We need a crop-spraying drone for smallholders and contractors whose fields are too wet, steep or small for a tractor. We sell through farm dealers, so it must survive rough owners, and a dealer must be able to change a damaged part with hand tools. Plan on 2,000 a year. It carries 10 L of spray and weighs no more than 16.9 kg dry with its battery, so it takes off under 27 kg. I want 9 minutes in the air with a full load, a strip at least 3 m wide, and a tank that empties within one flight. One person in gloves refills it and changes the battery without tools.

Our dealers already stock the battery: 12 cells, 44.4 V, 16 Ah, 170 x 90 x 230 mm, 4.5 kg, with a QS8 socket on top. The nozzles must take ordinary 110 degree flat fan tips. Ready to fly, it may measure 2.6 m across the rotor tips, corner to corner, because it starts from farm tracks. For the pickup it has to pack into 1.1 m long, 1.0 m wide and 0.8 m tall, with nothing taken off. It gets sprayed with its own chemicals and hosed down every evening, so IP65. Expect bad landings: 3 g on the skids with a full tank.

We assemble here and have our own lathes, mills, saws and a test bench. Around us are the usual suppliers: plastics moulders of every kind, foundries, forges, sheet metal and tube shops, composite makers, printers, rubber and foam converters, platers, spring makers, and board houses.

---

**What the load asks of the rotors**

The budget is 16.9 kg dry and 26.9 kg full, or 6.7 kg a rotor on four rotors. A hover alone isn't enough, because gusts and braking need at least half as much again. I take 150 N upward at one rotor as the worst flight load. The worst ground load is 3 g on the skids.

**Four rotors or six**

Within 2.6 m across the tips, six rotors with 275 mm between tips could be 683 mm each. That gives 2.2 m² of disc, against 1.8 m² for four of 762 mm, and about 9% less induced power. But two more motors and tubes add 2 x (360 + 200 + 73) g = 1.3 kg before their pods and folds, and mass is the tightest target. I choose four, on a 1,513 mm diagonal. The closest tips, the front pair, pass 275 mm apart, and the tips span 2,275 mm. The price is that no rotor can fail in flight. The flight controller therefore holds it inside a fence, as far from people as a fall can carry it; that distance is to be worked out, and may cost some field edge.

**Tank through the middle, battery behind**

The tank drops through the hull and hangs by its shoulder on the deck, so it lifts out by its handle. A battery on top of the tank would keep the balance central, but it would have to come off before the tank could, and standing there it would reach about 650 + 230 = 880 mm. It therefore stands behind the tank in its own well and cage, 253 mm aft of the rotors' centre. Each is held by a quarter-turn latch. A rib in the tank's well refuses a tank put in backwards.

**Motor and propeller**

A propeller lifts 7.3 kg at 3,050 rpm with 2.5 N m, the motor's continuous rating. At full throttle it lifts 11.9 kg on 44.4 V, and 14.7 kg with 5.1 N m on a fresh 50.4 V pack. A bought stator and magnet ring wound for 100 rpm/V drive it directly; a reducer would add wear and mass. Two 6001 bearings, rated about 5 kN, carry the 150 N. The lower one takes the thrust; a wave washer preloads the upper.

The blades are moulded in glass-filled nylon and pivot on 8 mm shoulder bolts, so they fold back and spin themselves straight. The speed controller sits in the pod under its motor, which keeps the phase leads near 80 mm. Its heat goes through gap pads into rails cast in the pod's base. Pods are die-cast A380, split on the arm's axis, and clamp the tube.

**Arms that fold without coming apart**

The arm is a 40 x 37 mm carbon tube. Where it leaves the lock, the stress is 150 N x 260 mm / 1,683 mm³ = 23 MPa. The fold is an aluminium fork and tongue on a 6 mm pin set 18.5 mm off the axis, which leaves a 24 mm bore for the leads.

A toggle clamp would be quicker to work, but it stands proud and pulls on one side. I use a nylon sleeve that screws on to the fork (M58 x 2) and draws the tongue's face tight with a cone. Peak thrust puts 150 N x 323 mm = 48.5 N m on that face, or at most 48.5 / 0.0275 = 1.8 kN through the thread. Tightening by hand to 5 N m preloads it by only about 5 / (0.2 x 0.058) = 430 N, which keeps the faces shut up to 430 N x 27.5 mm = 12 N m at best. A hover at 30.2 kg, which the pieces add up to with a full tank, already puts 74 N x 323 mm = 24 N m on them, so the sleeve must work as a splint too; its stress, creep and play as one are to be worked out. Besides its O-ring's drag it needs a catch against unscrewing, which it still lacks. The catch must hold at whatever angle the hand stops, and yield to a glove; how is to be worked out. The fold also needs an endurance test at 48.5 N m.

Disc springs hold the loosened arm with 2.5 N m. Rear arms fold 130 degrees into rubber clips. Front arms fold 120 degrees outside them, with 22 mm between the bells.

**One moulded hull**

Plates and spacers would need many screws and wouldn't keep water out. At 2,000 a year a mould pays its way, so the hull is one tub of PA6-GF30 with a 2.5 mm floor and 2.1 mm walls. Webs lead each arm's bending into walls and bulkheads. The lower half of each arm socket belongs to the hull and the upper half is a separate cap, so all four sockets come out of the mould upward.

An open tub twists easily, so two braces run from the rear bulkhead to the flanks, and the ASA covers are screwed down all round. The covers shrink differently from the hull, so most of their screw holes are slots. Foam gaskets 3 mm thick are squeezed to 2 mm at the rim and both wells.

**Skids for a bad landing**

At 3 g and 30.2 kg, each leg takes 30.2 x 9.81 x 3 / 4 = 222 N. The foam sleeve's middle lies 237 mm inside the bend's outermost point. That gives 53 N m, or 105 N m if one skid takes the landing alone. A 22 x 1 mm tube of 331 mm³ would then reach 317 MPa and bend, as 6061-T6 yields at about 275 MPa. The tube is therefore 22 x 1.5 mm, with 105 N m / 464 mm³ = 226 MPa, for about 0.3 kg more. It is bent soft and aged afterwards. Each leg sits in a nylon socket with its own four screws, so a dealer can change a skid.

**Tank and spray line**

The tank is rotomoulded HDPE, which gives one hollow piece with its handle. Its threaded necks are moulded and welded on. Ten litres is the top mark; the room above takes froth.

A bought 5 L/min diaphragm pump feeds a flow meter, three tees and four nozzles. With 015 tips at 0.59 L/min each at 3 bar, 10 L lasts 10 / 2.36 = 4.2 minutes. The nozzles hang on rods under the rotors, leaning 7 degrees outward, so the downwash spreads the spray. A long boom would have to fold as well. The tips clear level ground by about 60 mm.

**Leads and hoses**

The battery lead is 6 AWG and ends on a distribution board in the hull, where each arm has a 60 A fuse. Arm leads run in braid through the fold. Hoses stay outside the arms, where a leak shows and can't reach the leads; rear ones pass under the fold and front ones bow over it. Pump, meter, flight controller, receiver, antenna and camera are bought as cased units.

**Building and mending it**

1. Fit skids, arm clips and battery cage to the hull, then the board and the electronics tray.
2. Hang the pump, meter and tees below.
3. Bolt in each fork, pin on its arm, slide on the sleeve, and close the pod, with the controller inside and the motor on top.
4. Hang the nozzle and connect the hoses.
5. Screw on the deck, lower in the battery, screw on the nose cover with the antenna's mast, and lower in the tank. Propellers go on last.

A damaged arm comes off at one pin, once its sleeve is unscrewed and its leads and hose are freed.

**Check against the brief**

- **10 L:** met, at the top mark.
- **16.9 kg dry, under 27 kg full:** missed. The pieces add up to an estimated 20.2 kg with leads and hoses, so 30.2 kg full. Even with 7 L it is 27.2 kg, before the taller rear motors and the potting. At least 3.3 kg, and whatever those two add, must come out of everything but the battery, to be worked out piece by piece; if it can't, would 6 L and over 20.2 kg dry do?
- **9 minutes:** to be tested. At 30.2 kg I expect about 83 A, and 80% of 16 Ah gives 12.8 / 83 = 0.154 h, or 9.3 minutes, with hardly any margin. The shafts alone take about 76 A of that, which leaves some 7% for losses in motors and controllers. These are to be worked out; above about 10%, the 9 minutes need a lower take-off weight than 30.2 kg. The draw falls as the tank empties.
- **Tank emptied in one flight:** met by calculation, 4.2 minutes.
- **3 m strip:** to be tested.
- **Refill and battery change without tools:** no tools are needed, with two latches and a hand-tight cap. Gloves are to be tested, as the battery's handle leaves only 23 mm for the fingers.
- **2.6 m across the tips:** met, 2,275 mm.
- **Packed size:** met, about 935 x 830 x 711 mm.
- **IP65:** missed for the motors, whose bells stay open to cool and drain. Their windings are therefore potted in resin, but I count them as missed until that is tested, for heat as well. The hull, the pods, the flow meter and the battery with its plug are to be tested, and so is what the chemicals do to the PC lenses, ASA covers and EPDM seals.
- **3 g landing:** the tube holds by calculation, at 113 MPa if all four legs share the load and at 226 MPa if one skid takes it alone. The nylon sockets and their inserts are to be tested.
- **Standard battery and tips:** met for the battery, with 1 mm all round it in its well, and for tips that measure 10 mm across their flats. Those of 8 mm need their own cap, which isn't drawn yet.
- **Dealer repair:** met for arms, skids, blades and nozzles, which are screwed or pinned. A cracked hull means a rebuild, not yet shown with hand tools; the spare must come drilled and with its inserts set.
- **Rough owners:** not shown; repeated folding, loading and hosing are to be tested.
- **2,000 a year:** the chosen processes suit it; not costed.

Weak spots remain. A full machine needs 7.5 kg a rotor, and more at the rear because of the battery, so the rear motors hover above their continuous rating. They need taller stators, with magnet rings and bells to match, for the rear's share, which is to be worked out, at some cost in weight. Full throttle at 44.4 V is 47.6 kg, or 1.6 times the full mass. The rear rotors have less in hand, so whether they keep half as much again must be worked out with their share. Hull twist may cost about a quarter of a yaw command, an estimate to be tested. So is the fold's stiffness at full throttle.

**Too heavy, with a fall to prevent**

The model that follows has neither the catch nor the taller rear motors, and none of the weight is out of it yet. The catch, the fold's endurance test, the rear motors, the fence's distance and the potting's test hold up its release, and so does the weight until it is out or you accept 6 L and the dry weight.

design.py (build123d, millimetres) builds the pieces and their assembly, and ends with product, the parts list, where each made piece names the folder of its shop programs. Its other words: bodies: what moves as one, the first standing still; joins: how the copies of a body hold; joints: a tree, each at 0 in the pose drawn; stops: copies that meet at the end of a range; couples: gears, screws, belts and cables; order: each copy with the way it comes from, and how far; show: about six seconds of the product at work; bends: pressed aside as the other moves; carries: the load of its use; yearly: how many are made in a year; spec: the ratings, loads, sizes and flows of such a product; drives: what moves each axis; tools: tool points with their payload; balances: it walks, flies, swims or balances; harnesses: wires and cables with their ends, holds and runs, cut to length. Part 1 of 4:

FILE: design.py
"""Agricultural spraying quadcopter, 10 L class. The nose points to -x, the left side is -y."""
import functools
import math

from build123d import *


def sin(degrees):
    return math.sin(math.radians(degrees))


def cos(degrees):
    return math.cos(math.radians(degrees))


def tan(degrees):
    return math.tan(math.radians(degrees))


def both(*points):
    """Each point on the left and on the right."""
    return [(x, side * y) for x, y in points for side in (-1, 1)]


def mirrored(half):
    """A whole outline from the corners of one side."""
    return [(x, -y, *rest) for x, y, *rest in half] + half[::-1]


def oblong(x0, x1, half, r):
    return mirrored([(x0, half, r), (x1, half, r)])


# ---- Layout. Arms are counted front left, rear left, rear right, front right.
WHEELBASE, PROP_D = 1513, 762
BELLY, ARM_Z = 368, 410  # the fuselage's underside and the arms' axes, above the floor
ARM = 330  # fold pin to rotor axis
FRONT_SWEEP, REAR_SWEEP = 50, 60  # of the arms, from the long axis
CORNERS = [(-1, -1), (1, -1), (1, 1), (-1, 1)]
ROTOR_X = WHEELBASE * cos(45) / 2
FOLD_Y = ROTOR_X - ARM * (sin(FRONT_SWEEP) + sin(REAR_SWEEP)) / 2
PROP_ANGLES = [-18, 20, -14, -57]  # from +x

# ---- Fold; x runs outward from the pin. Its inside
FRONT_FOLD, REAR_FOLD, PIN_Y, PIN_D = 120, 130, 18.5, 6  # a front arm stops with its bell 22 clear of the rear one's
KNUCKLE_D, KNUCKLE_R, CABLE_BORE, CABLE_EDGE = 55, 7, 24, 1.2
LUG_W, BUSH_D, BUSH_FLANGE, SLOT_END = 12, 8, 1, -19
FOLD_DISC = (6.2, 12.5, 0.7, 0.8)  # bore, outside, sheet and fitted height; two nested, 1.0 high when free, brake the hinge with 2.5 N m
LUG_TOP = LUG_W / 2 + BUSH_FLANGE
PIN_NECK = LUG_TOP + FOLD_DISC[2] + FOLD_DISC[3]
SLOT_TOP = PIN_NECK + 0.4  # the slot takes the lug with its springs still free
PIN_SEAT_D, PIN_TOP, PIN_FOOT, PIN_TIP, PIN_THREAD, PIN_KEY = 9, 14.5, -10, -16.5, 5, 4
STOP_END, STOP_RUNOUT = -18, 7
LOCK_THREAD, LOCK_PITCH, LOCK_TRAVEL, FORK_THREAD, SLEEVE_THREAD = 58, 2, 72, (-35, -22), (-32.5, -21)  # M58 x 2 on the fork
LOCK_FROM, LOCK_END, LOCK_GRIP_D, CONE_FROM, CONE_ANGLE = -41, 70, 70, 14, 20
SOCKET_MOUTH, SOCKET_ROOT, SOCKET_D, SPIGOT_D, SPIGOT_END, CLAMP_GAP = -42, -125, 58, 50, -100, 0.4
FORK_BORE, FORK_BORE_END, ROOT_BOLTS, ROOT_BOSS, WIDE_T = 47, -7, (-56, -88), SOCKET_D / 2 + 0.5, 1
ROOT_TUBE_D, ROOT_TUBE_L = 8, 2 * ROOT_BOSS - 0.2  # the bolts draw the socket 0.2 shut on the spigot, and then tighten on these tubes
DRAG_X, DRAG_D, DRAG_CORD, DRAG_GROOVE = -37.5, 55, 2, 2.5  # a greased O-ring, squeezed by 0.4, keeps grit out and drags on the sleeve, which still needs a catch against unscrewing
PARK_X, PARK_RING = LOCK_END + LOCK_TRAVEL + 1.7, (39, 4)  # an O-ring on the tube stops the unscrewed sleeve short of the hose
TUBE_D, TUBE_BORE, TUBE_FROM = 40, 37, 26
TONGUE_END, TONGUE_BORE, TONGUE_BORE_END, TUBE_SCREW_X = 72, 30, 10, 58
BUNG_X, STOW_X = 262, 200

# ---- Pod and motor; the origin is where the arm's axis meets the rotor's
POD, POD_GASKET_T = oblong(-46, 54, 35, 9), 2
POD_H, POD_WALL, POD_GAP, NECK_END, NECK_D = 27, 2, 0.7, -88, 47
POD_EARS, EAR_R, EAR_TOP, EAR_BASE = both((-79, 27.2), (-57, 27.2), (36, 39.5)), 5, 7, 5.5
POD_LAND = 0.15  # the screws draw each half so far on to the tube; then the front ears meet metal to metal and spare the lens
POD_PEG_X, POD_PEG_D = -68, 6  # a peg in each half enters the tube and sets the rotor's axis upright
ESC_X, ESC_Z, ESC_SIZE, ESC_HOLES, BOARD_T = 3, -19, (90, 60), both((-39, 25), (39, 25)), 1.6
BRIDGE_X, BRIDGE_Y = (-19.5, 0.5), (-19, -4, 11)  # the upper and the lower transistors of the three half bridges
SINK_SIZE, THERMAL_T, THERMAL_SET = (10, 42), 1.5, 1.2  # a cast rail under each row; its pad, free and squeezed
LENS_X, LENS_W, LENS_H, LENS_L, LAMP_Z, LAMP_SIZE, LAMP_HOLES = 51.2, 48, 26, 19, 5, (18, 40), both((0, 15))
BELL_D, STATOR_D, STATOR_H, STATOR_Z, STATOR_BORE = 96, 86, 20, 37, 36  # the stator fills the bell
SLOTS, MAGNETS, RING_BORE, RING_Z, CAP_Z, CAP_TOP = 36, 40, 93, 31.5, 61, 67.5
SHAFT_D, BEARING_D, BEARING_W, CORE_FOOT, CORE_TOP, CORE_PILOT = 12, 28, 8, 25, 64, 34  # bearings 6001
CORE_SCREWS, PHASE_HOLE, PHASE_HOLE_D = both((-16.5, 16.5), (16.5, 16.5)), (-33.5, 0), 11
PHASE_LEADS, PHASE_LEAD_D, PHASE_BUSH_Z, PHASE_BUSH_L = [(2.5 * cos(a), 2.5 * sin(a)) for a in (-120, 0, 120)], 3.6, 23, 8
PRELOAD_H = 1.2  # of the wave washer under the upper bearing, 2.6 when free
SHAFT_WASHER_T = 2  # a heavy washer bridges the lower bearing's bore, and holds the rotor on
VENTS, VENT_R, VENT_D = 8, 34, 13
HUB_Z, HUB_T, HUB_GAP, HUB_PLATE_T, HUB_BLOCK, HUB_CORNER, HUB_PILOT = 74, 5, 10.5, 3, (36, 34), 3, 16
HUB_SCREWS, PIVOT_X, PIVOT_D, EYE_D, ROOT_D, WASHER_T = both((-9.5, 9.5), (9.5, 9.5)), 34, 8, 10, 30, 0.5
DISC_T, DISC_H, PIVOT_L, CAMBER = 0.4, 0.6, 16, 0.03  # two disc springs, each 0.9 high when free, press on a blade's root
ROOT_T, PIVOT_SEAT = HUB_GAP - 2 * WASHER_T - 2 * DISC_H, PIVOT_L - HUB_GAP - HUB_PLATE_T
BLADE_L, ROOT_WEB = PROP_D / 2 - PIVOT_X, 6.5
# A pair lifts 7.3 kg at 3050 rpm with 2.5 N m; at full throttle 11.9 kg at 3900 rpm on 44.4 V, and 14.7 kg at 4360 rpm with 5.1 N m on 50.4 V
# From the pivot: station, leading edge, trailing edge, pitch angle, thickness, rise
BLADE = [(15, 13, -13, 0, 6.3, 0), (30, 14.5, -15, 3, 6.6, 0), (52, 17, -24, 12, 6.4, 0.5), (80, 21, -38, 18, 5.6, 1.5),
         (115, 23, -42, 17, 5, 3), (170, 21, -37, 13, 4.4, 5), (235, 18, -29, 10.5, 3.5, 8), (295, 14, -22, 9, 2.5, 11),
         (330, 10, -17, 8, 2, 13), (BLADE_L, 2, -13, 8, 1.6, 14)]

# ---- Drop nozzle; z runs up the rod from the pod's underside
ROD_LEAN, ROD_D, ROD_WALL, ROD_TOP, ROD_L = 7, 18, 1, -8, 234
FLANGE_D, FLANGE_T, FLANGE_L, FLANGE_R = 48, 4, 62, 19.5
FLANGE_HOLES = both((-FLANGE_R * cos(45), FLANGE_R * sin(45)), (FLANGE_R * cos(45), FLANGE_R * sin(45)))
ROD_SCREW_Z, SCREW_PAD_R, HOSE_SLOT, HOSE_SLOT_W = -45, 17.5, (-72, -108), 10
COLLAR_FLOOR, COLLAR_TOP, COLLAR_SCREW_Z, INLET_THREAD, INLET_H = 19, 42, 35, 8, 21
VALVE_Z = ROD_TOP - ROD_L - COLLAR_FLOOR
VALVE_THREAD, VALVE_PITCH, VALVE_MOUTH, VALVE_DEPTH = 24, 1.5, 17, 7
DRUM_D, SPOUT_END, BAYONET_Z, WING_R = 29.5, -46, -36, 23.5
TIP_FLATS, VALVE_CORD, VALVE_GROOVE = 10, 1.5, 1.15
TIP_CAP_TOP, TIP_CAP_FLOOR, LEDGE_Z = BAYONET_Z + 5, SPOUT_END - 3.6, BAYONET_Z + 1.6
SEAL_RIM_Z = SPOUT_END - 0.7  # the cap's rim round the tip's seal stays clear of the spout while the ledges ride over the pins

# ---- Fuselage; z from its underside. Walls, wells, ribs and bosses
DRAFT, FLOOR_T, WALL_T, RIM, SEAT = 0.6, 2.5, 2.1, 79.2, 81.2
CORNER_R, RIB_R, TOWER_R, FLANGE_FILLET = 1.2, 1, 0.6, 1.5  # inside corners of the mouldings: between walls, at ribs, round towers, under flanges
COVER_T, SKIRT, PANEL_H, GASKET_T, GASKET_W = 2, 4.5, 6, 3, 6  # closed-cell foam, squeezed by a third
AXIS_H, DECK_Z = ARM_Z - BELLY, BELLY + SEAT + COVER_T
NOSE_X, TAIL_X, WAIST, FACET, SEAM_X = -372, 380, 128, 46, -140
LAP_L, LAP_Z, LAP_SCREWS = 18, SEAT + COVER_T + 2, both((SEAM_X + 12, 38), (SEAM_X + 12, 108))  # the nose cover laps over the deck, on a gasket
TANK_X, COLUMN_L, COLUMN_W = 18, 176, 136
BATTERY_X, BATTERY, PLUG_H, PLUG_PINS = 253, (170, 90, 230), 28, both((0, 8.5))
WELL_L, WELL_W, WELL_BOW = COLUMN_L + 4, COLUMN_W + 3, 4  # the well guides the tank at its corners, and bows out where the full tank swells
TANK_WELL = mirrored([(TANK_X + side * (WELL_L / 2 + bow), y, r) for side, bow, y, r in ((-1, WELL_BOW, 22, 60), (-1, -2, WELL_W / 2, 21), (1, -2, WELL_W / 2, 21), (1, WELL_BOW, 22, 60))])
KEY_X, KEY_Y, FLUTE_Y = -47, 61, 59  # from the tank's axis: a rib in the well runs in the right flute, and refuses a tank that is turned round
BATTERY_WELL = oblong(BATTERY_X - BATTERY[0] / 2 - 1, BATTERY_X + BATTERY[0] / 2 + 1, BATTERY[1] / 2 + 1, 8)
BULKHEADS, CABLE_WAY_Y, CHEEK_Y, SHOULDER_X, SHOULDER_L, SHOULDER_T = (-88, 123), 94, 32, -135, 60, 3.3
WEB_PORTS, WEB_PORT_TILT, ROOT_PORT_D, ROOT_PORT_L, ROOT_PORT_TILT = (-52, -18, 36), 30, 22, 67, 14
CROSS_WEB_T = 4.2  # at its root: the front arms press its free top edge
BRACE_T, BRACE_END, BRACE_PORT = 3.2, (224, 147), (178, 80)  # two braces from the rear bulkhead's middle to the flanks keep the open tub from twisting
LATCH_L, LATCH_W, LATCH_T, LATCH_H, LATCH_LAP = 48, 22, 4.5, 11, 10
DETENT_R, DETENT_H, LATCH_STOP_D, LATCH_STOP_H, LATCH_WASHER_T = 8, 0.8, 5, 3, 4.5
DECK_GATE = (154, 0)  # a dome between tank and battery takes the sprue
SHRINK_SCATTER = 0.003  # each way, between two mouldings: the covers' screw holes are slots that point at the deck's gate and at the nose's first screw
LAP_SLOT = (3.6, 1.8)  # width and travel, fore and aft: both covers stray at their seam
LATCH_AT = {"Battery": (BATTERY_X + BATTERY[0] / 2 + LATCH_L / 2 - LATCH_LAP, 0), "Tank": (TANK_X + 57, COLUMN_W / 2 + LATCH_L / 2 - LATCH_LAP)}
INSERT_HOLES = {3: 4, 4: 5.6}  # for heat-set inserts M3 and M4
PDB_X, PDB_SIZE, PDB_HOLES, SHELF = -152, (104, 88), both((-47, 39), (47, 39)), 18
TRAY_X, TRAY_SIZE, TRAY_HOLES, TRAY_T = -274, (84, 150), both((-36, 34), (36, 34)), 1.5
PUMP_X, HOUSING_L, HOUSING_W, HOUSING_H, HOUSING_T = -253, 138, 112, 102, 1.8
HOUSING_TABS, HOUSING_HOLE, PUMP_FEET, PUMP_PAD_T = both((-52, 63), (57, 63)), (-36, -40), both((-45, 18), (10, 18)), 3
HOUSING_DRAINS, DRAIN_D = both((50, 36)), 5  # wash water and leaks run out of the housing's floor
CAGE_L, CAGE_W, CAGE_T, CAGE_TABS = 188, 108, 2.4, both((-103, 32), (103, 32))
CAGE_H = BATTERY[2] + CAGE_T - SEAT - COVER_T + 0.2
HOSE_Z, METER_X, TEE_X, TEE_Y, TEE_ARM, TEE_EAR = BELLY - 12, -180, -100, 98, 22, 13
METER_EARS, CAMERA_X, STATUS_AT = both((0, 26)), -356, (360, 64)
CAMERA_EARS, STATUS_EARS = both((0, 26)), both((0, 16))
HOSE_D, LOOM_D, LEAD_D, CLIP_T, COUPLER_L = 8, 10, 15, 2.4, 44
LEAD_HOLE, PUMP_HOLE, CAMERA_HOLE, STATUS_HOLE = (-138, -68), (-140, 70), (-335, 52), (322, 68)
GROMMET_D, PUMP_GROMMET_D, THIN_CABLE_D, PUMP_LEAD_D, ARM_LEAD_D = 25, 14, 3, 4.8, 9.2  # each hole passes its cable's plug
SERVICE_BORES = {"Pump": ((-4.5, 0), PUMP_LEAD_D), "Meter": ((3.5, -4.5), THIN_CABLE_D), "Tank sensor": ((3.5, 4.5), THIN_CABLE_D)}
BELLY_HOLES = [(LEAD_HOLE, GROMMET_D), (PUMP_HOLE, GROMMET_D), (CAMERA_HOLE, 12), (STATUS_HOLE, 12)]
MAST_AT, MAST_HOLE, MAST_D, MAST_L, MAST_FOOT, MAST_HEAD, MAST_SEAT, MAST_TOWER_T = (-348, -52), (-322, -72), 8, 180, 45, 45, 20, 3
MAST_PEG_X, MAST_PEG_D = -10, 2.5  # pegs under the foot and the antenna point the compass forward; the mast is bonded in a jig that lines up their holes
BRACKET_FLANGE, BRACKET_HOLES = (62, 56), both((-25, 22), (25, 22))

# ---- Landing gear
SKID_X, SKID_Y, SKID_D, SKID_WALL, SKID_BEND_R = 28, 268, 22, 1.5, 70
SLEEVE_D, SLEEVE_BORE, SLEEVE_L, SLEEVE_X = 42, SKID_D - 1.5, 285, 220
LEG_TOP_X, LEG_TOP_Y, KNEE_X = 252, 110, 522  # from the skid's middle, to where the centre lines meet
LEG = Vector(KNEE_X - LEG_TOP_X, SKID_Y - LEG_TOP_Y, SLEEVE_D / 2 - BELLY)
LEG_TILT, LEG_BEARING, LEG_RISE = LEG.get_angle(Vector(0, 0, -1)), math.degrees(math.atan2(LEG.Y, LEG.X)), LEG.get_angle(Vector(1, 0, 0))
LEG_SEAT, LEG_BOLT, LEG_MOUTH, LEG_PLATE_T, LEG_HOLES = 18, 52, 70, 4, both((-19, 24), (19, 24))

# ---- Tank; z from the deck that its shoulder rests on. It is filled to the top mark, 10 L; the room above takes the froth. Its widths
TANK_WALL, TANK_R, TANK_BOTTOM = 2, 20, -259
TANK_SIDE = [(-112, 0), (146, 0), (146, 148), (-55, 199), (-224, 163), (-224, 122), (-172, 42)]
TANK_END = [(-75, -1), (75, -1), (80, 115), (71, 205), (-71, 205), (-80, 115)]
TANK_PLAN = mirrored([(-225, 52), (-175, 82), (122, 82), (147, 60)])
HANDLE = [(-44, 150, 10), (143, 110, 10), (143, 234, 24), (-22, 264, 24)]
HANDLE_EYE, HANDLE_W = [(0, 187, 8), (112, 158.5, 8), (114, 213, 10), (8, 234, 10)], 30
NECK_AT, NECK_TILT, TANK_NECK_D, FILLER_BORE, FILLER_THREAD, FILLER_H, CAP_MOUTH = (-138, 0, 211), 12, 134, 112, 136, 25, 5.5
OUTLET_BORE, OUTLET_THREAD, OUTLET_H, CAP_PITCH, CAP_RUNOUT = 50, 64, 30, 3, 3.5
SEAL_T, FILLER_SET, SUMP_SET, TIP_SEAL_T, TIP_SET = 3, 2, 2.4, 2, 1.6  # free and squeezed: closed-cell foam in the filler, else 40 Shore A
LITRE_MARKS = (17, 40, 61, 81, 100)  # 6 to 10 L, on the right side
STAND_SIZE = (COLUMN_L - 2.6, COLUMN_W - 2.6)  # no wider than its feet
STAND_BORE = OUTLET_THREAD + 2.4  # 0.7 clear of the neck's rim, where its gate leaves a stub
STAND_T, STAND_H, STAND_FEET, SUMP_H, PORT_THREAD, PORT_PITCH = 2.5, 58, both((-69, 49), (69, 49)), 52, 16, 1.5

# ---- Places
FLIP, ALONG_X, ALONG_Y = Rot(180, 0, 0), Rot(0, 90, 0), Rot(-90, 0, 0)
HEADINGS = [sy * (REAR_SWEEP if sx > 0 else 180 - FRONT_SWEEP) for sx, sy in CORNERS]
HANDS = [sx * sy for sx, sy in CORNERS]  # 1: the arm folds anticlockwise and its rotor runs clockwise
ARMS = [Pos(sx * ROTOR_X - ARM * cos(a), sy * FOLD_Y, ARM_Z) * Rot(0, 0, a) for (sx, sy), a in zip(CORNERS, HEADINGS)]
FOLDS = [arm * Rot(90 - 90 * hand, 0, 0) for arm, hand in zip(ARMS, HANDS)]
PODS = [arm * Pos(ARM, 0, 0) for arm in ARMS]
LENSES = [pod * Pos(LENS_X, 0, 0) * ALONG_X for pod in PODS]
ROTORS = [Pos(pod.position) * Rot(0, 0, a) for pod, a in zip(PODS, PROP_ANGLES)]
PIVOTS = [[rotor * Rot(0, 0, a) * Pos(PIVOT_X, 0, HUB_Z + HUB_T) for a in (0, 180)] for rotor in ROTORS]
FLANGES = [pod * Pos(0, 0, -POD_H) * Rot(0, 0, 45 * hand) for pod, hand in zip(PODS, HANDS)]
DROPS = [flange * Rot(0, -ROD_LEAN, 0) for flange in FLANGES]
RODS = [drop * Rot(0, 0, 180 - 45 * hand) for drop, hand in zip(DROPS, HANDS)]  # +x looks along the arm to the body
NOZZLES = [rod * Pos(0, 0, VALVE_Z) * Rot(0, 0, 135 * hand) for rod, hand in zip(RODS, HANDS)]
COUPLERS = [arm * Pos(215, -2 * hand, -45) * Rot(0, 0, -12 * hand) * Rot(0, 115, 0) for arm, hand in zip(ARMS, HANDS)]
BODY, TANK = Pos(0, 0, BELLY), Pos(0, 0, DECK_Z)
LATCHES = {name: TANK * Pos(*xy) * Rot(0, 0, a) for (name, xy), a in zip(LATCH_AT.items(), (0, 90))}  # -x points at what is held
NECK = Pos(NECK_AT) * Rot(0, -NECK_TILT, 0)
OUTLET = TANK * Pos(TANK_X, 0, TANK_BOTTOM) * FLIP
LEGS = [Pos(SKID_X + sx * LEG_TOP_X, sy * LEG_TOP_Y, BELLY) * Rot(0, 0, sy * (90 - sx * (90 - LEG_BEARING))) for sx, sy in CORNERS]
LEG_AXIS = Rot(0, 180 - LEG_TILT, 0)
SKIDS = [Pos(SKID_X, side * SKID_Y, SLEEVE_D / 2) * Rot(0, 0, 90 - 90 * side) * Rot(math.degrees(math.atan2(LEG.Y, -LEG.Z)), 0, 0) for side in (-1, 1)]
TEES = [Pos(TEE_X, side * TEE_Y, HOSE_Z) * Rot(0, 0, a) for side, a in ((0, 180), (-1, 90), (1, -90))]
PUMP = BODY * Pos(PUMP_X, 0, -HOUSING_H + HOUSING_T + PUMP_PAD_T)
TRAY = BODY * Pos(TRAY_X, 0, SHELF)
CONTROLLER, REGULATOR, RECEIVER = (TRAY * Pos(0, y, TRAY_T + lift) for y, lift in ((0, 3), (-55, 0), (55, 0)))
PACK = BODY * Pos(BATTERY_X, 0, CAGE_T - CAGE_H)
PACK_PLUG = PACK * Pos(-62, -18, BATTERY[2]) * Rot(0, 0, 90)
MAST = Pos(*MAST_AT, DECK_Z)
MAST_TOP = MAST * Pos(0, 0, MAST_FOOT + MAST_L + MAST_HEAD - 2 * MAST_SEAT)
ELBOW = OUTLET * Pos(0, 0, SUMP_H) * Rot(0, 0, -90)
# Clips: one at each arm's root, then left and right along the waist
HOSE_CLIPS = [*[arm * Pos(-145, 38 * hand, -AXIS_H) * Rot(0, 0, 90 + 90 * hand) for arm, hand in zip(ARMS, HANDS)],
              *[BODY * Pos(x, y, 0) * Rot(0, 0, 180 * (y < 0)) for x, y in both((45, 86), (165, 86))]]
LOOM_CLIPS = [*[arm * Pos(-195, -13 * hand, SHELF - AXIS_H) * Rot(180, 0, 90 + 90 * hand) for arm, hand in zip(ARMS, HANDS)],
              *[BODY * Pos(x, y, SHELF) * Rot(180, 0, 180 * (y < 0)) for x, y in both((-35, CABLE_WAY_Y + 13), (95, CABLE_WAY_Y + 13))]]
LEAD_CLIP = BODY * Pos(-18, -113, 0) * Rot(0, 0, 165)
# Cased units: place, size, and for each socket its end (-1: forward), its place across and its pins
MODULES = {"Flight controller": (CONTROLLER, (48, 64, 22), {"drives": (1, -14, 10), "status": (1, 20, 5), "supply": (-1, -20, 6), "antenna": (-1, 0, 4), "receiver": (-1, 20, 5)}),
           "Power module": (REGULATOR, (54, 36, 15), {"out": (-1, 0, 6)}), "Receiver": (RECEIVER, (54, 34, 14), {"link": (-1, -7, 5), "camera": (-1, 6, 3)})}


def at(place, x=0, y=0, z=0):
    return tuple((place * Pos(x, y, z)).position)


def way(place, x=0, y=0, z=0):
    return tuple(Vector(at(place, x, y, z)) - place.position)


def facet_corner(arm, across=None, x=None):
    """A corner of the plan on the flat that carries an arm's socket: so far across it, or at that x."""
    root, side = Vector(at(arm, SOCKET_ROOT)), Vector(way(arm, y=1))
    return tuple(root + side * (across if x is None else (x - root.X) / side.X))[:2]


STOW_ANGLE = REAR_SWEEP + REAR_FOLD - 180  # the flank behind the waist lies parallel to a folded rear arm
FLANK = Pos(115, WAIST, ARM_Z) * Rot(0, 0, STOW_ANGLE)
PLAN = mirrored([(*facet_corner(ARMS[3], x=NOSE_X), 24), (*facet_corner(ARMS[3], -FACET), 13), (SHOULDER_X, WAIST, 40), (*at(FLANK)[:2], 60),
                 (*at(FLANK, 110)[:2], 40), (*facet_corner(ARMS[2], FACET), 16), (*facet_corner(ARMS[2], x=TAIL_X), 24)])
STOWED = (FLANK.inverse() * FOLDS[2] * Pos(0, PIN_Y) * Rot(0, 0, REAR_FOLD) * Pos(STOW_X, -PIN_Y)).position
BRACKET_L = round(STOWED.Y - TUBE_D / 2 - 8, 1)
BRACKETS = [Pos(at(FLANK, STOWED.X)[0], side * at(FLANK, STOWED.X)[1], ARM_Z) * Rot(0, 0, side * (90 + STOW_ANGLE)) * ALONG_X for side in (-1, 1)]
WEB_X, LEG_BOSSES = at(ARMS[0], SOCKET_ROOT, CHEEK_Y)[0], [at(leg, *xy)[:2] for leg in LEGS for xy in LEG_HOLES]
ROOT_TOWERS = [(at(arm, -187, 20 * hand) if sx > 0 else at(arm, -170, 22 * hand))[:2] for arm, hand, (sx, _) in zip(ARMS, HANDS, CORNERS)]
NOSE_TOWERS = [(-350, 0), *both((-296, 96)), *ROOT_TOWERS[::3]]
DECK_TOWERS = [*both((-112, 106), (0, 112), (112, 110), (356, 98)), *ROOT_TOWERS[1:3]]
COVER_SEATS = [(*xy, SEAT) for xy in DECK_TOWERS + NOSE_TOWERS] + [(*xy, LAP_Z) for xy in LAP_SCREWS]
# What hangs under the belly: where each screw goes in, and how thick the ear under its head is
HUNG = {"Housing": ([(PUMP_X + x, y) for x, y in HOUSING_TABS], 3), "Cage": ([(BATTERY_X + x, y) for x, y in CAGE_TABS], 3),
        "Meter": ([(METER_X + x, y) for x, y in METER_EARS], 3), "Tee": ([at(tee, -TEE_EAR)[:2] for tee in TEES], 3),
        "Camera": ([(CAMERA_X + x, y) for x, y in CAMERA_EARS], 3), "Status": ([(STATUS_AT[0] + x, STATUS_AT[1] + y) for x, y in STATUS_EARS], 3),
        "Clip": ([at(clip)[:2] for clip in HOSE_CLIPS], CLIP_T), "Lead": ([at(LEAD_CLIP)[:2]], CLIP_T)}


# ---- Features that many pieces share
def outline(corners, inset=0.0):
    """A closed wire through corners (x, y, radius), given anticlockwise, and moved inward by inset."""
    ends, edges = [], []
    for before, (x, y, *radius), after in zip(corners[-1:] + corners, corners, corners[1:] + corners[:1]):
        u, v = (Vector(x, y) - Vector(*before[:2])).normalized(), (Vector(*after[:2]) - Vector(x, y)).normalized()
        turn, inward = math.atan2(u.cross(v).Z, u.dot(v)), Vector(-u.Y - v.Y, u.X + v.X).normalized()
        corner = Vector(x, y) + inward * (inset / math.cos(turn / 2))
        r = math.copysign(radius[0], turn) - inset if radius else 0
        ends.append((corner - u * (r * math.tan(turn / 2)), corner + inward * (r / math.cos(turn / 2) - r), corner + v * (r * math.tan(turn / 2))))
    for (start, middle, end), following in zip(ends, ends[1:] + ends[:1]):
        edges += [Edge.make_three_point_arc(start, middle, end)] if (end - start).length > 1e-6 else []
        edges.append(Edge.make_line(end, following[0]))
    return Wire(edges)


def drafted(corners, z0, z1, draft=0.0, inset=0.0, edge=0.0):
    """The outline at z0, drawn in by draft degrees on its way to z1, where its edge is rounded."""
    solid = Solid.make_loft([Pos(0, 0, z0) * outline(corners, inset), Pos(0, 0, z1) * outline(corners, inset + abs(z1 - z0) * tan(draft))], ruled=True)
    return solid.fillet(edge, solid.edges().group_by(Axis.Z)[-1 if z1 > z0 else 0]) if edge else solid


def peg(d, z0, z1, draft=0.0, xy=(0, 0)):
    """A round boss or hole of diameter d at z0, drawn in by draft degrees on its way to z1."""
    plane, h = Plane((*xy, z0), x_dir=(1, 0, 0), z_dir=(0, 0, z1 - z0)), abs(z1 - z0)
    return Solid.make_cone(d / 2, d / 2 - h * tan(draft), h, plane) if draft else Solid.make_cylinder(d / 2, h, plane)


def rib(profile, root, z0, z1, draft=1.0):
    """A rib with a profile (x, z), root thick at z0 and thinner toward z1."""
    section = mirrored([(z0, root / 2), (z1, root / 2 - abs(z1 - z0) * tan(draft))])
    blade = Solid.extrude(Face(Wire.make_polygon([(-500, y, z) for z, y in section])), (1000, 0, 0))
    return (Solid.extrude(Face(Wire.make_polygon([(x, -root, z) for x, z in profile])), (0, 2 * root, 0)) & blade).solid()


def cut(*solids):
    add(list(solids), mode=Mode.SUBTRACT)


def inside_corners(part, longer_than=0):
    """The edges at which two faces meet in a sharp hollow corner."""
    first, corners = {}, ShapeList()
    for face in part.faces():
        for edge in face.edges():
            other = first.setdefault(edge, face)
            if other is not face and edge.length > longer_than and face.normal_at(edge @ 0.5).cross(other.normal_at(edge @ 0.5)).dot(edge % 0.5) < -sin(10):
                corners.append(edge)
    return corners


def turned(profile, axis=Axis.Z, mode=Mode.ADD):
    """Revolves a profile of (radius, length along the axis)."""
    with BuildSketch(Plane.XZ) as section:
        Polygon(*(profile if axis == Axis.Z else [(x, r) for r, x in profile]), align=None)
    return revolve(section.sketch, axis, mode=mode)


def plate(corners, thickness, holes=(), d=0):
    with BuildPart() as part:
        extrude(Face(outline(corners)), thickness)
        for xy in holes:
            cut(peg(d, 0, thickness, xy=xy))
    return part.part


def centred(length, width, r):
    return oblong(-length / 2, length / 2, width / 2, r)


def make_ring(bore, outside, height):
    with BuildPart() as part:
        with BuildSketch():
            Circle(outside / 2)
            Circle(bore / 2, mode=Mode.SUBTRACT)
        extrude(amount=height)
    return part.part


# ---- Fuselage and what is bolted to it
def fuselage_room(wall=WALL_T):
    return drafted(PLAN, SEAT + 1, FLOOR_T, DRAFT, wall, 5.5)


def socket_bore():
    return ALONG_X * peg(SPIGOT_D, SOCKET_ROOT - 1, SOCKET_MOUTH + 1) & drafted(oblong(SOCKET_ROOT, 0, 40, 2), 0, 32, DRAFT)


def socket_half(root, gap):
    """Half of an arm's socket; z runs outward from the arm's axis."""
    with BuildPart() as part:
        add([ALONG_X * peg(SOCKET_D, root, SOCKET_MOUTH), *[peg(18, 0, ROOT_BOSS, 3, (x, 0)) for x in ROOT_BOLTS]])
        add(drafted(oblong(root, SOCKET_MOUTH, 40, 2), gap, 32, 1), mode=Mode.INTERSECT)
        cut(socket_bore(), *[peg(ROOT_TUBE_D + 0.2, 0, 35, 0, (x, 0)) for x in ROOT_BOLTS])
    return part.part


def make_root_cap():  # the sockets are split clamps, as no slide draws along a swept arm
    return socket_half(SOCKET_ROOT + 0.3, CLAMP_GAP)


def web(a, b, root, top=RIM):
    """A wall on the floor between two points of the plan."""
    span = Vector(*b[:2]) - Vector(*a[:2])
    return Pos(*a[:2]) * Rot(0, 0, math.degrees(math.atan2(span.Y, span.X))) * rib([(-1, 1), (span.length, 1), (span.length, top), (-1, top)], root, 1, top, DRAFT)


def root_webs():
    """They make triangles with the walls, and lead each arm's bending along the waist and across to the other side."""
    webs = [web(at(ARMS[0], SOCKET_ROOT, CHEEK_Y), at(ARMS[3], SOCKET_ROOT, -CHEEK_Y), CROSS_WEB_T)]
    for (sx, sy), arm, hand, tower in zip(CORNERS, ARMS, HANDS, ROOT_TOWERS):
        far, near = (at(arm, SOCKET_ROOT - 2, side * hand * CHEEK_Y) for side in (-1, 1))
        if sx > 0:
            flank = (BRACE_END[0], sy * BRACE_END[1])
            webs += [web(start, tower, 3, SEAT - 8) for start in (far, near, flank)] + [web(far, (338, sy * 40), 3), web(flank, (BULKHEADS[1], 0), BRACE_T)]
            webs += [web((x, sy * 47), (x, sy * y), 3, SHELF - 2) for x, y in ((tower[0], 115), (298, 128))]  # over the leg
        else:
            webs += [web(start, (WEB_X, sy * 126), 3) for start in (far, (-146, sy * 138.5))]
    return webs


def tower_stem(xy, d):
    return peg(2 * d + 7.5, 1, SEAT - 2 * d - 2, 1.5, xy)


def fuselage_tub():
    """The hull with its bulkheads, webs and wells, rounded wherever they meet."""
    hull, shoulders = drafted(PLAN, SEAT, 1.5, 0, 1.4, 6.5), both((SHOULDER_X, WAIST))
    with BuildPart() as webs:
        add(root_webs())
        add([tower_stem(xy, 3) for xy in ROOT_TOWERS[1:3]])
        add(hull, mode=Mode.INTERSECT)
    with BuildPart() as part:
        add([drafted(PLAN, AXIS_H, 0, DRAFT, edge=8), drafted(PLAN, AXIS_H, RIM, DRAFT)])
        cut(fuselage_room())
        lining = hull - fuselage_room(SHOULDER_T)  # a thicker wall where it bends into the waist
        add([lining & peg(SHOULDER_L, 1, RIM, 1, xy) for xy in shoulders])
        for x in BULKHEADS:
            notches = [Pos(x, y, RIM) * ALONG_X * drafted(mirrored([(-9, 13, 2), (64, 9.5, 8)]), -5, 5) for y in (-CABLE_WAY_Y, CABLE_WAY_Y)]
            rebates = [Pos(x, side * 120) * drafted(centred(10, 100, 1), RIM, SEAT + 1) for side in (-1, 1)]  # between them it stands up to the deck and carries the tank
            add((web((x, -150), (x, 150), 3, SEAT) & hull) - notches - rebates)
        add(webs.part)
        add([drafted(well, RIM, 1, -DRAFT, -WALL_T) for well in (TANK_WELL, BATTERY_WELL)])
        cut(*[drafted(well, SEAT + 1, -1, -DRAFT) for well in (TANK_WELL, BATTERY_WELL)])
        corners = inside_corners(part).filter_by_position(Axis.Z, 0, RIM - 1)
        lining_ends = [edge for edge in corners for xy in shoulders if SHOULDER_L / 2 - 1 < math.dist(xy, tuple(edge.center())[:2]) < SHOULDER_L / 2]
        fillet([edge for edge in corners if edge not in lining_ends], CORNER_R)
        fillet(part.faces().sort_by(Axis.Z)[0].inner_wires().edges(), CORNER_R + WALL_T)
    return part.part


def cable_ports():
    """The drilled ways through the roots and the webs: place, diameter and depth."""
    roots = [BODY.inverse() * arm * Pos(SOCKET_ROOT, 0) for arm in ARMS]
    return ([(root * Pos(1, 0) * Rot(0, -90, 0), GROMMET_D, 6) for root in roots] + [(root * Rot(0, -90 - ROOT_PORT_TILT, 0), ROOT_PORT_D, ROOT_PORT_L) for root in roots]
            + [(Pos(*xy, AXIS_H) * Rot(0, -90 - WEB_PORT_TILT, 0) * Pos(0, 0, -depth / 2), GROMMET_D, depth)
               for spots, depth in (([(WEB_X, y) for y in WEB_PORTS], 22), (both(BRACE_PORT), 32)) for xy in spots])


def make_fuselage(machined=True):
    roots = [BODY.inverse() * arm for arm in ARMS]
    towers = [(xy, 3) for xy in NOSE_TOWERS + DECK_TOWERS] + [(xy, 4) for xy in LATCH_AT.values()]
    shelves = [(PDB_X + x, y) for x, y in PDB_HOLES] + [(TRAY_X + x, y) for x, y in TRAY_HOLES] + [at(clip)[:2] for clip in LOOM_CLIPS]
    hangers = [xy for spots, _ in HUNG.values() for xy in spots]
    latch_tie = Pos(0, 0, 1) * web(LATCH_AT["Tank"], (LATCH_AT["Tank"][0], WELL_W / 2 + 1.5), 3, SEAT - 13)
    tank_key = Pos(TANK_X + KEY_X, KEY_Y + 5.3) * drafted(centred(3.4, 10.6, 1.2), RIM - 1.5, AXIS_H, DRAFT)
    # Screw towers are cored from below, and end in a boss for a heat-set insert
    bosses = [tower_stem(xy, d) for xy, d in towers if xy not in ROOT_TOWERS[1:3]] + [peg(2.5 * d + 1, SEAT - 2 * d - 2, SEAT, 1, xy) for xy, d in towers]
    bosses += [peg(7, 1, SHELF, 1, xy) for xy in shelves] + [peg(8, 1, 14, 1, xy) for xy in hangers]
    bosses += [peg(26, 1, SEAT, 1.5, MAST_AT), *[peg(12, 1, 12.5, 1, xy) for xy in LEG_BOSSES]]
    mast_core = peg(22, 0, SEAT - MAST_TOWER_T, 1.5, MAST_AT)
    holes = [mast_core.fillet(RIB_R, mast_core.edges().group_by(Axis.Z)[-1]), peg(5.3, SEAT - MAST_TOWER_T, SEAT, 0, MAST_AT)]
    holes += [peg(2 * d + 3.5, 0, SEAT - 2 * d - 4, 1.5, xy) for xy, d in towers] + [peg(INSERT_HOLES[d], SEAT, SEAT - 2 * d - 1.5, 0, xy) for xy, d in towers]
    holes += [peg(2.5, SHELF, FLOOR_T, DRAFT, xy) for xy in shelves] + [peg(2.9, 0, 12, 0, xy) for xy in hangers]
    holes += [peg(d, 0, FLOOR_T, 0, xy) for xy, d in BELLY_HOLES] + [peg(INSERT_HOLES[4], 0, 10, 0, xy) for xy in LEG_BOSSES]
    if machined:
        holes += [BODY.inverse() * place * peg(4.5, 1, -5, 0, xy) for place in BRACKETS for xy in BRACKET_HOLES]
        holes += [place * peg(d, 0, depth) for place, d, depth in cable_ports()]
    with BuildPart() as socket:
        add([FLIP * socket_half(SOCKET_ROOT - 2, 0), drafted(mirrored([(SOCKET_ROOT - 2, 35), (SOCKET_MOUTH - 8, 35, 2)]), 0, -3)])
        cheek = rib([(SOCKET_ROOT - 2, -1), (SOCKET_MOUTH - 12, -1), (SOCKET_MOUTH - 13, 4), (SOCKET_ROOT - 2, 31)], 3.8, -1, 32, DRAFT)
        add([Pos(0, side * CHEEK_Y, 0) * cheek for side in (-1, 1)])
        cut(FLIP * socket_bore())
        add(drafted(mirrored([(SOCKET_ROOT - 2, 31), (SOCKET_ROOT - 0.4, 31)]), 0, -31))  # sunk in the hull's wall, where the socket's root is rounded on to it
        fillet([edge for edge in inside_corners(socket, 60) if abs(edge.center().Y) < CHEEK_Y], RIB_R)
    with BuildPart() as part:
        add(fuselage_tub())
        add([root * socket.part for root in roots])
        add([latch_tie, tank_key])
        add(bosses)
        floor = part.faces().filter_by(Plane.XY).filter_by_position(Axis.Z, FLOOR_T - 0.1, FLOOR_T + 0.1)
        fillet([edge for edge in floor.edges() if edge.is_closed and edge.length > 40], TOWER_R)
        cut(*holes)
    return part.part


def lid(side, inset=0.0):
    """The covers' common skin, or the room under it: what lies before (-1) or behind (1) the seam."""
    skin = drafted(PLAN, SEAT - SKIRT - inset, SEAT + COVER_T - inset, 3, inset - 2.8, 2.8 - inset)
    return skin if inset else skin.split(Plane((SEAM_X + side * 0.15, 0, 0), z_dir=(side, 0, 0)))


NOSE_PANEL = mirrored([(-330, 30, 14), (-235, 112, 20), (-165, 80, 14)])


def seam_band(x0, x1, z0, z1, inset=0.0, draft=0.0):
    """A band across the plan, from x0 to x1 behind the seam."""
    return drafted(PLAN, z0, z1, draft, inset) & drafted(mirrored([(SEAM_X + x0, 200), (SEAM_X + x1, 200)]), z0, z1, draft)


def cover_slot(xy, z, width, travel, angle=0.0):
    with BuildSketch(Plane((*xy, z))) as slot:
        SlotCenterToCenter(travel, width, rotation=angle)
    return Solid.extrude(slot.sketch.face(), (0, 0, COVER_T))


def radial_slots(spots, width, centre):
    """They keep a cover's centre in place, however much it has shrunk."""
    return [cover_slot(xy, SEAT, width, round(2 * SHRINK_SCATTER * math.dist(xy, centre), 1), math.degrees(math.atan2(xy[1] - centre[1], xy[0] - centre[0]))) for xy in spots]


def make_nose_cover():
    top, (datum, *towers) = SEAT + COVER_T, NOSE_TOWERS
    with BuildPart() as part:
        add([lid(-1), drafted(NOSE_PANEL, top, top + PANEL_H, 45, edge=4)])
        fillet(inside_corners(part), COVER_T)
        add(seam_band(-2.4, LAP_L, top, LAP_Z + COVER_T, 0.4, 2) - seam_band(-0.15, LAP_L + 2, top, LAP_Z, -1, 2))
        add(peg(MAST_PEG_D, top, top + 2, 1, (MAST_AT[0] + MAST_PEG_X, MAST_AT[1])))
        cut(lid(-1, COVER_T), drafted(NOSE_PANEL, SEAT, SEAT + PANEL_H, 45, 0.8, 2))
        underside = part.faces().filter_by_position(Axis.Z, SEAT - 0.1, SEAT + 0.1).sort_by(SortBy.AREA)[-1]
        fillet(underside.inner_wires().edges(), 2 * COVER_T)
        cut(*[peg(d, SEAT, top, 0, xy) for xy, d in [(datum, 3.4), (MAST_AT, 5.3), (MAST_HOLE, 12)]])
        cut(*radial_slots(towers, 3.4, datum), *[cover_slot(xy, LAP_Z, *LAP_SLOT) for xy in LAP_SCREWS])
    return part.part


def detent(angle):
    return Rot(0, 0, angle) * peg(3.6, 0, DETENT_H, 45, (DETENT_R, 0))


def make_deck():
    top, stop = SEAT + COVER_T, (LATCH_W + LATCH_STOP_D) / 2
    with BuildPart() as part:
        add(lid(1))
        cut(lid(1, COVER_T), *[drafted(well, SEAT, top) for well in (TANK_WELL, BATTERY_WELL)])
        cut(*[drafted(well, top - 1.2, top, -45) for well in (TANK_WELL, BATTERY_WELL)])
        add([peg(8.5, SEAT + 1, z, 2, xy) for xy in LAP_SCREWS for z in (LAP_Z, LAP_Z - 9)])
        add(peg(8, top, top + LATCH_STOP_H, 10, DECK_GATE))
        cut(peg(4, SEAT, SEAT + LATCH_STOP_H, 10, DECK_GATE))
        # Each latch clicks over two pips, and meets one post both shut and open
        add([BODY.inverse() * latch * feature for latch in LATCHES.values() for feature in (detent(0), detent(180), peg(LATCH_STOP_D, 0, LATCH_STOP_H, 0, (stop, stop)))])
        cut(*radial_slots(DECK_TOWERS, 3.4, DECK_GATE), *radial_slots(LATCH_AT.values(), 5.3, DECK_GATE))
        cut(*[peg(INSERT_HOLES[3], LAP_Z, LAP_Z - 7.5, 0, xy) for xy in LAP_SCREWS])
    return part.part


def make_cover_gasket():
    with BuildPart() as part:
        extrude(Face(outline(PLAN, 0.3), [outline(PLAN, GASKET_W)]), GASKET_T)
    return part.part


def make_seam_gasket():
    return plate(centred(GASKET_W, 2 * WAIST + 6, 1), GASKET_T)


def well_gasket(well):
    with BuildPart() as part:
        extrude(Face(outline(well, -GASKET_W), [outline(well, -0.3)]), GASKET_T)
    return part.part


def make_tank_gasket():
    return well_gasket(TANK_WELL)


def make_battery_gasket():
    return well_gasket(BATTERY_WELL)


def make_battery_latch():  # a turn button, which also serves the tank
    half = LATCH_L / 2
    with BuildPart() as part:
        add(drafted(centred(LATCH_L, LATCH_W, 7), 0, LATCH_T, 2))
        grip = rib([(5 - half, 3), (half - 5, 3), (half - 6, 7), (6, LATCH_H), (-6, LATCH_H), (6 - half, 7)], 3.2, 3, LATCH_H)
        add([Pos(0, side * (LATCH_W / 2 - 2.4)) * grip for side in (-1, 1)])
        cut(peg(5.2, 0, LATCH_T), *[detent(a) for a in range(0, 360, 90)])
    return part.part


def cage_room():
    return drafted(centred(CAGE_L, CAGE_W, 9), 0, CAGE_T - CAGE_H, 1.5, CAGE_T, 1.5)


def make_battery_cage():
    low, high = 16 - CAGE_H, -16
    side_windows = [[(6, low, 4), (74, low, 4), (6, low + 52, 4)], [(78, low + 12, 4), (79, high, 4), (6, high, 4), (6, low + 66, 4)]]
    with BuildPart() as part:
        add(drafted(centred(CAGE_L, CAGE_W, 9), 0, -CAGE_H, 1.5, edge=4.5))
        add([drafted(centred(CAGE_L + 8, CAGE_W + 8, 12), 0, -3), drafted(centred(CAGE_L + 32, CAGE_W - 30, 6), 0, -3)])
        fillet(inside_corners(part).group_by(Axis.Z)[0], FLANGE_FILLET)
        cut(cage_room())
        for window in side_windows:
            cut(*[Rot(0, 0, a) * Rot(90, 0, 0) * drafted(window, -CAGE_W, CAGE_W) for a in (0, 180)])
        cut(Rot(0, 0, 90) * Rot(90, 0, 0) * drafted([(-34, low, 5), (34, low, 5), (37, high, 5), (-37, high, 5)], -CAGE_L, CAGE_L))
        cut(*[Pos(x, 0, 0) * drafted(centred(56, 56, 10), -CAGE_H, CAGE_T - CAGE_H) for x in (-38, 38)])
        cut(*[peg(3.9, 0, -3, 0, xy) for xy in CAGE_TABS])
    return part.part


def housing_room(wall=HOUSING_T):
    return drafted(centred(HOUSING_L, HOUSING_W, 9), 0, wall - HOUSING_H, 1, wall, 6 - wall)


def housing_opening():  # the hoses leave through the open rear
    return Pos(HOUSING_L / 2, 0, 0) * ALONG_X * drafted(mirrored([(-9, 46.5, 2), (82, 43, 6)]), -8, 5)


def make_pump_housing():
    with BuildPart() as part:
        add(housing_room(0))
        add([Pos(x, y - math.copysign(2, y), 0) * drafted(centred(16, 17, 5), 0, -3) for x, y in HOUSING_TABS])
        cut(housing_room(), housing_opening(), peg(PUMP_GROMMET_D, -HOUSING_H, HOUSING_T - HOUSING_H, 0, HOUSING_HOLE))
        cut(*[peg(3.9, 0, -3, 0, xy) for xy in HOUSING_TABS], *[peg(4.5, -HOUSING_H, HOUSING_T - HOUSING_H, 0, xy) for xy in PUMP_FEET])
        cut(*[peg(DRAIN_D, -HOUSING_H, HOUSING_T - HOUSING_H, 0, xy) for xy in HOUSING_DRAINS])
    return part.part


def make_pump_pad():
    return plate(oblong(-54, 19, 27, 6), PUMP_PAD_T, PUMP_FEET, 4.5)


def make_tray():
    """Three jig pins beside the flight controller square it to the airframe while it is stuck down."""
    x, y = (size / 2 + 1.7 for size in MODULES["Flight controller"][1][:2])
    return plate(centred(*TRAY_SIZE, 12), TRAY_T, [*TRAY_HOLES, *both((x, 26)), (0, y)], 3.4)


def make_damping_pad():
    return plate(centred(*MODULES["Flight controller"][1][:2], 4), 3)


def make_distribution_board():
    return plate(centred(*PDB_SIZE, 4), BOARD_T, PDB_HOLES, 3.2)


def bracket_body(inset=0.0):
    return drafted(centred(32, 26, 8), 0, BRACKET_L - 1.5 * inset, 2, inset, 3 - inset)


def make_clip_bracket():
    with BuildPart() as part:
        add([bracket_body(), drafted(centred(*BRACKET_FLANGE, 6), 0, 3)])
        fillet(inside_corners(part), FLANGE_FILLET)
        cut(bracket_body(2))
        cut(*[peg(4.5, 0, 3, 0, xy) for xy in BRACKET_HOLES], peg(4.5, BRACKET_L - 3, BRACKET_L))
    return part.part


# ---- Landing gear
def skid_path():
    top = (KNEE_X - (LEG.length - LEG_SEAT) * cos(LEG_RISE), (LEG.length - LEG_SEAT) * sin(LEG_RISE))
    return [(-top[0], top[1]), (-KNEE_X, 0), (KNEE_X, 0), top]


def skid_bolts():
    """The cross bolts' axes, in the skid's own frame."""
    return [SKIDS[1].inverse() * leg * LEG_AXIS * Pos(0, 0, LEG_BOLT) * ALONG_Y for leg in LEGS[2:]]


def make_skid():
    with BuildPart() as part:
        with BuildLine(Plane.XZ) as path:
            FilletPolyline(*skid_path(), radius=SKID_BEND_R)
        with BuildSketch(Plane(path.wire() @ 0, x_dir=(0, 1, 0), z_dir=path.wire() % 0)):
            Circle(SKID_D / 2)
            Circle(SKID_D / 2 - SKID_WALL, mode=Mode.SUBTRACT)
        sweep(path=path.wire())
        cut(*[bolt * peg(4.3, -SKID_D, SKID_D) for bolt in skid_bolts()])
    return part.part


def make_skid_sleeve():
    return make_ring(SLEEVE_BORE, SLEEVE_D, SLEEVE_L)

def make_leg_socket(machined=True):
    """z runs down the leg from the belly, which its plate meets at a slant."""
    belly = LEG_AXIS.inverse()
    with BuildPart() as part:
        add(peg(SKID_D + 8, -20, LEG_MOUTH, 0.8))
        add(rib([(10, -15), (26, -26), (26, -12), (13, 48), (-13, 62), (-26, 32), (-26, 20), (-10, 5)], 4.2, -30, 70, DRAFT))
        add(belly * drafted(centred(300, 300, 1), 0, -150), mode=Mode.INTERSECT)
        add(drafted(centred(56, 64, 9), -40, 40, 1) & (belly * drafted(centred(300, 300, 1), 0, -LEG_PLATE_T)))
        fillet(inside_corners(part, 5), RIB_R)
        cut(peg(SKID_D - 0.4, LEG_MOUTH, LEG_SEAT, DRAFT), peg(SKID_D - 1.8, LEG_SEAT, -25, -DRAFT), peg(SKID_D + 1, LEG_SEAT - 2.5, -25, -DRAFT))
        if machined:
            cut(peg(SKID_D + 0.1, LEG_SEAT, LEG_MOUTH), Pos(0, 0, LEG_BOLT) * ALONG_Y * peg(4.3, -20, 20))
            cut(*[belly * peg(4.5, 0, -LEG_PLATE_T, 0, xy) for xy in LEG_HOLES])
    return part.part


# ---- Fold
FORK_PROFILE = [(SPIGOT_D / 2 - 0.8, SPIGOT_END), (SPIGOT_D / 2, SPIGOT_END + 0.8), (SPIGOT_D / 2, SOCKET_MOUTH), (LOCK_THREAD / 2 - 0.5, SOCKET_MOUTH),
                (LOCK_THREAD / 2, SOCKET_MOUTH + 0.5), (LOCK_THREAD / 2, FORK_THREAD[1] - 1.5), (KNUCKLE_D / 2, FORK_THREAD[1]), (KNUCKLE_D / 2, KNUCKLE_R - 0.5), (KNUCKLE_D / 2 - 0.5, KNUCKLE_R)]
FORK_MOUTH = [(CABLE_BORE / 2 + CABLE_EDGE, KNUCKLE_R), (CABLE_BORE / 2, KNUCKLE_R - CABLE_EDGE)]
TONGUE_MOUTH = [(r, -x) for r, x in FORK_MOUTH]


def on_cone(x):
    return (KNUCKLE_D / 2 - (x - CONE_FROM) * tan(CONE_ANGLE), x)


TONGUE_PROFILE = [(KNUCKLE_D / 2, -KNUCKLE_R), on_cone(CONE_FROM), on_cone(TUBE_FROM), (TUBE_BORE / 2 - 0.05, TUBE_FROM),
                  (TUBE_BORE / 2 - 0.05, TONGUE_END - 1), (TUBE_BORE / 2 - 1.05, TONGUE_END)]


def stop_point(fold, length):
    """Along the tongue's folded stop, from the corner where its face turns into it."""
    return (KNUCKLE_R - length * cos(fold), PIN_Y - KNUCKLE_R * tan((fold - 90) / 2) + length * sin(fold))


def make_fork():
    flat, pin = PIN_Y + KNUCKLE_R, (0, PIN_Y)
    with BuildPart() as part:
        turned([(FORK_BORE / 2, SPIGOT_END), *FORK_PROFILE, *FORK_MOUTH, (CABLE_BORE / 2, FORK_BORE_END), (FORK_BORE / 2, FORK_BORE_END)], Axis.X)
        cut(Pos(DRAG_X - DRAG_GROOVE / 2, 0, 0) * ALONG_X * (peg(LOCK_THREAD + 1, 0, DRAG_GROOVE) - peg(DRAG_D, 0, DRAG_GROOVE)))
        with BuildSketch():  # the tongue rolls round the pin on to this flat
            with BuildLine():
                RadiusArc((KNUCKLE_R, PIN_Y), (0, flat), -KNUCKLE_R)
                Line((0, flat), (STOP_END, flat))
                RadiusArc((STOP_END, flat), (STOP_END - STOP_RUNOUT, flat + STOP_RUNOUT), STOP_RUNOUT)
                Polyline((STOP_END - STOP_RUNOUT, flat + STOP_RUNOUT), (12, flat + STOP_RUNOUT), (12, PIN_Y), (KNUCKLE_R, PIN_Y))
            make_face()
        extrude(amount=30, both=True, mode=Mode.SUBTRACT)
        with Locations((SLOT_END, 0, -LUG_TOP)):
            Box(30, 30, SLOT_TOP + LUG_TOP, align=Align.MIN, mode=Mode.SUBTRACT)
        cut(peg(PIN_SEAT_D, 0, 30, 0, pin), peg(PIN_D, 0, PIN_FOOT, 0, pin), peg(PIN_THREAD, 0, -30, 0, pin))
        cut(*[peg(ROOT_TUBE_D + 0.1, -30, 30, 0, (x, 0)) for x in ROOT_BOLTS])
    return part.part


def fold_tongue(fold):
    with BuildPart() as part:
        turned([*TONGUE_MOUTH[::-1], *TONGUE_PROFILE, (TONGUE_BORE / 2, TONGUE_END), (TONGUE_BORE / 2, TONGUE_BORE_END), (CABLE_BORE / 2, TONGUE_BORE_END)], Axis.X)
        cheek = [(-10, -30), (KNUCKLE_R, -30), stop_point(fold, 0), stop_point(fold, 20), (-10, stop_point(fold, 20)[1])]
        cut(drafted(cheek, LUG_W / 2, 30), drafted(cheek, -LUG_W / 2, -30))
        cut(drafted([(-10, -30), (KNUCKLE_R, -30), (KNUCKLE_R, 0), (-10, 0)], -LUG_W, LUG_W))
        cut(peg(BUSH_D, -LUG_W / 2, LUG_W / 2, 0, (0, PIN_Y)), peg(3, -30, 30, 0, (TUBE_SCREW_X, 0)))
    return part.part


def make_tongue():
    return fold_tongue(REAR_FOLD)


def make_front_tongue():
    return fold_tongue(FRONT_FOLD)


PIN_PROFILE = [(PIN_THREAD / 2 - 0.5, PIN_TIP), (PIN_THREAD / 2, PIN_TIP + 0.5), (PIN_THREAD / 2, PIN_FOOT), (PIN_D / 2 - 0.015, PIN_FOOT), (PIN_D / 2 - 0.015, PIN_NECK),
               (PIN_SEAT_D / 2 - 0.015, PIN_NECK), (PIN_SEAT_D / 2 - 0.015, PIN_TOP)]
PIN_RELIEF, PIN_RELIEF_D, PIN_SOCKET = 1.5, 3.9, 3.5


def make_fold_pin():
    """Its head runs in one cheek and presses on the disc springs; its shank seats on a shoulder in the other."""
    with BuildPart() as part:
        turned([(0, PIN_TIP), *PIN_PROFILE, (0, PIN_TOP)])
        cut(peg(PIN_D, PIN_FOOT - PIN_RELIEF, PIN_FOOT) - peg(PIN_RELIEF_D, PIN_FOOT - PIN_RELIEF, PIN_FOOT))
        with BuildSketch(Plane.XY.offset(PIN_TOP)):
            RegularPolygon(PIN_KEY / 2, 6, major_radius=False)
        extrude(amount=0.7 - PIN_SOCKET, mode=Mode.SUBTRACT)
        cut(peg(PIN_KEY + 0.1, PIN_TOP, PIN_TOP - PIN_SOCKET))
    return part.part


LOCK_BORE, LOCK_RUNOUT = LOCK_THREAD - 1.1 * LOCK_PITCH, SLEEVE_THREAD[1] + 3.5
LOCK_SEAT = [(LOCK_THREAD / 2 + 0.6, LOCK_FROM), (LOCK_THREAD / 2 + 0.1, LOCK_FROM + 1), (LOCK_THREAD / 2 + 0.1, SLEEVE_THREAD[0]), (LOCK_BORE / 2, SLEEVE_THREAD[0]),
             (LOCK_BORE / 2, LOCK_RUNOUT), (KNUCKLE_D / 2 + 0.1, LOCK_RUNOUT + 1), on_cone(CONE_FROM - 0.1 / tan(CONE_ANGLE)), on_cone(TUBE_FROM)]


def make_lock_sleeve(machined=True):
    """A union nut: it screws on to the fork, and its cone draws the tongue's face tight against the fork's."""
    with BuildPart() as part:
        turned([(LOCK_BORE / 2 - 0.1, LOCK_FROM), (KNUCKLE_D / 2 - 0.3, CONE_FROM), (23.3, TUBE_FROM - 1.5), (22.6, LOCK_END), (24.3, LOCK_END), (26, TUBE_FROM + 4), (30.8, CONE_FROM + 1), (32, LOCK_FROM)])
        grip = rib([(29.5, LOCK_FROM), (LOCK_GRIP_D / 2, LOCK_FROM), (33.5, CONE_FROM), (26, TUBE_FROM), (29.5, CONE_FROM)], 3, LOCK_FROM, TUBE_FROM, DRAFT)
        with PolarLocations(0, 12):
            add(grip)
        if machined:
            turned([(0, LOCK_FROM), *LOCK_SEAT, (0, TUBE_FROM)], mode=Mode.SUBTRACT)
            cut(peg(LOCK_THREAD, *SLEEVE_THREAD))
    return part.part


def make_arm_tube():
    with BuildPart() as part:
        turned([(TUBE_BORE / 2, TUBE_FROM), (TUBE_D / 2, TUBE_FROM), (TUBE_D / 2, ARM + POD[0][0]), (TUBE_BORE / 2, ARM + POD[0][0])], Axis.X)
        cut(peg(3.2, -30, 30, 0, (TUBE_SCREW_X, 0)), peg(POD_PEG_D + 0.1, -30, 30, 0, (ARM + POD_PEG_X, 0)))
    return part.part


def make_cable_bung():  # slid over the lead once that lies in the arm
    return make_ring(9, TUBE_BORE + 2, 10)


# ---- Pod
def pod_room(wall=POD_WALL):
    return drafted(POD, POD_GAP, POD_H - wall, 3, wall, 5 - wall)


def pod_openings():
    """The room, the tube's seat with its peg, the cables' way in and the lens's window."""
    seat = ALONG_X * peg(TUBE_D, NECK_END - 1, POD[0][0]) - peg(POD_PEG_D + 0.1, TUBE_D / 2 + 1, TUBE_BORE / 2 - 0.5, 2, (POD_PEG_X, 0))
    return [pod_room(), seat, ALONG_X * peg(TUBE_BORE - 2, POD[0][0], POD[0][0] + 6),
            ALONG_X * drafted(centred(LENS_H + 0.4, LENS_W + 0.2, 9), LENS_X - 1, LENS_X + 5)]


def pod_shell(ear):
    """What both halves have in common; z runs from the arm's axis to the half's flat outer face."""
    with BuildPart() as neck:
        add(ALONG_X * peg(NECK_D, NECK_END, POD[0][0] + 2))
        add(drafted(oblong(NECK_END, 0, 40, 2), POD_GAP, 30, 2), mode=Mode.INTERSECT)
    with BuildPart() as part:
        add([pod_room(0), neck.part])
        add([Pos(x, y - math.copysign(2, y), 0) * drafted(centred(2 * EAR_R + 1, 2 * EAR_R + 4, 2), POD_GAP, ear, 2) for x, y in POD_EARS])
        add([Pos(x, y + math.copysign(0.5, y), 0) * drafted(centred(2 * EAR_R + 1, 2 * EAR_R - 1, 2), POD_GAP, POD_LAND) for x, y in POD_EARS[-2:]])
        fin = Rot(0, 0, 90) * rib([(-38, POD_GAP), (38, POD_GAP), (36, 18), (33, 21), (-33, 21), (-36, 18)], 2.6, POD_GAP, 25, 1.5)
        add([Pos(x, 0, 0) * fin for x in range(-30, 25, 9)])
        cut(*pod_openings())
    return part.part
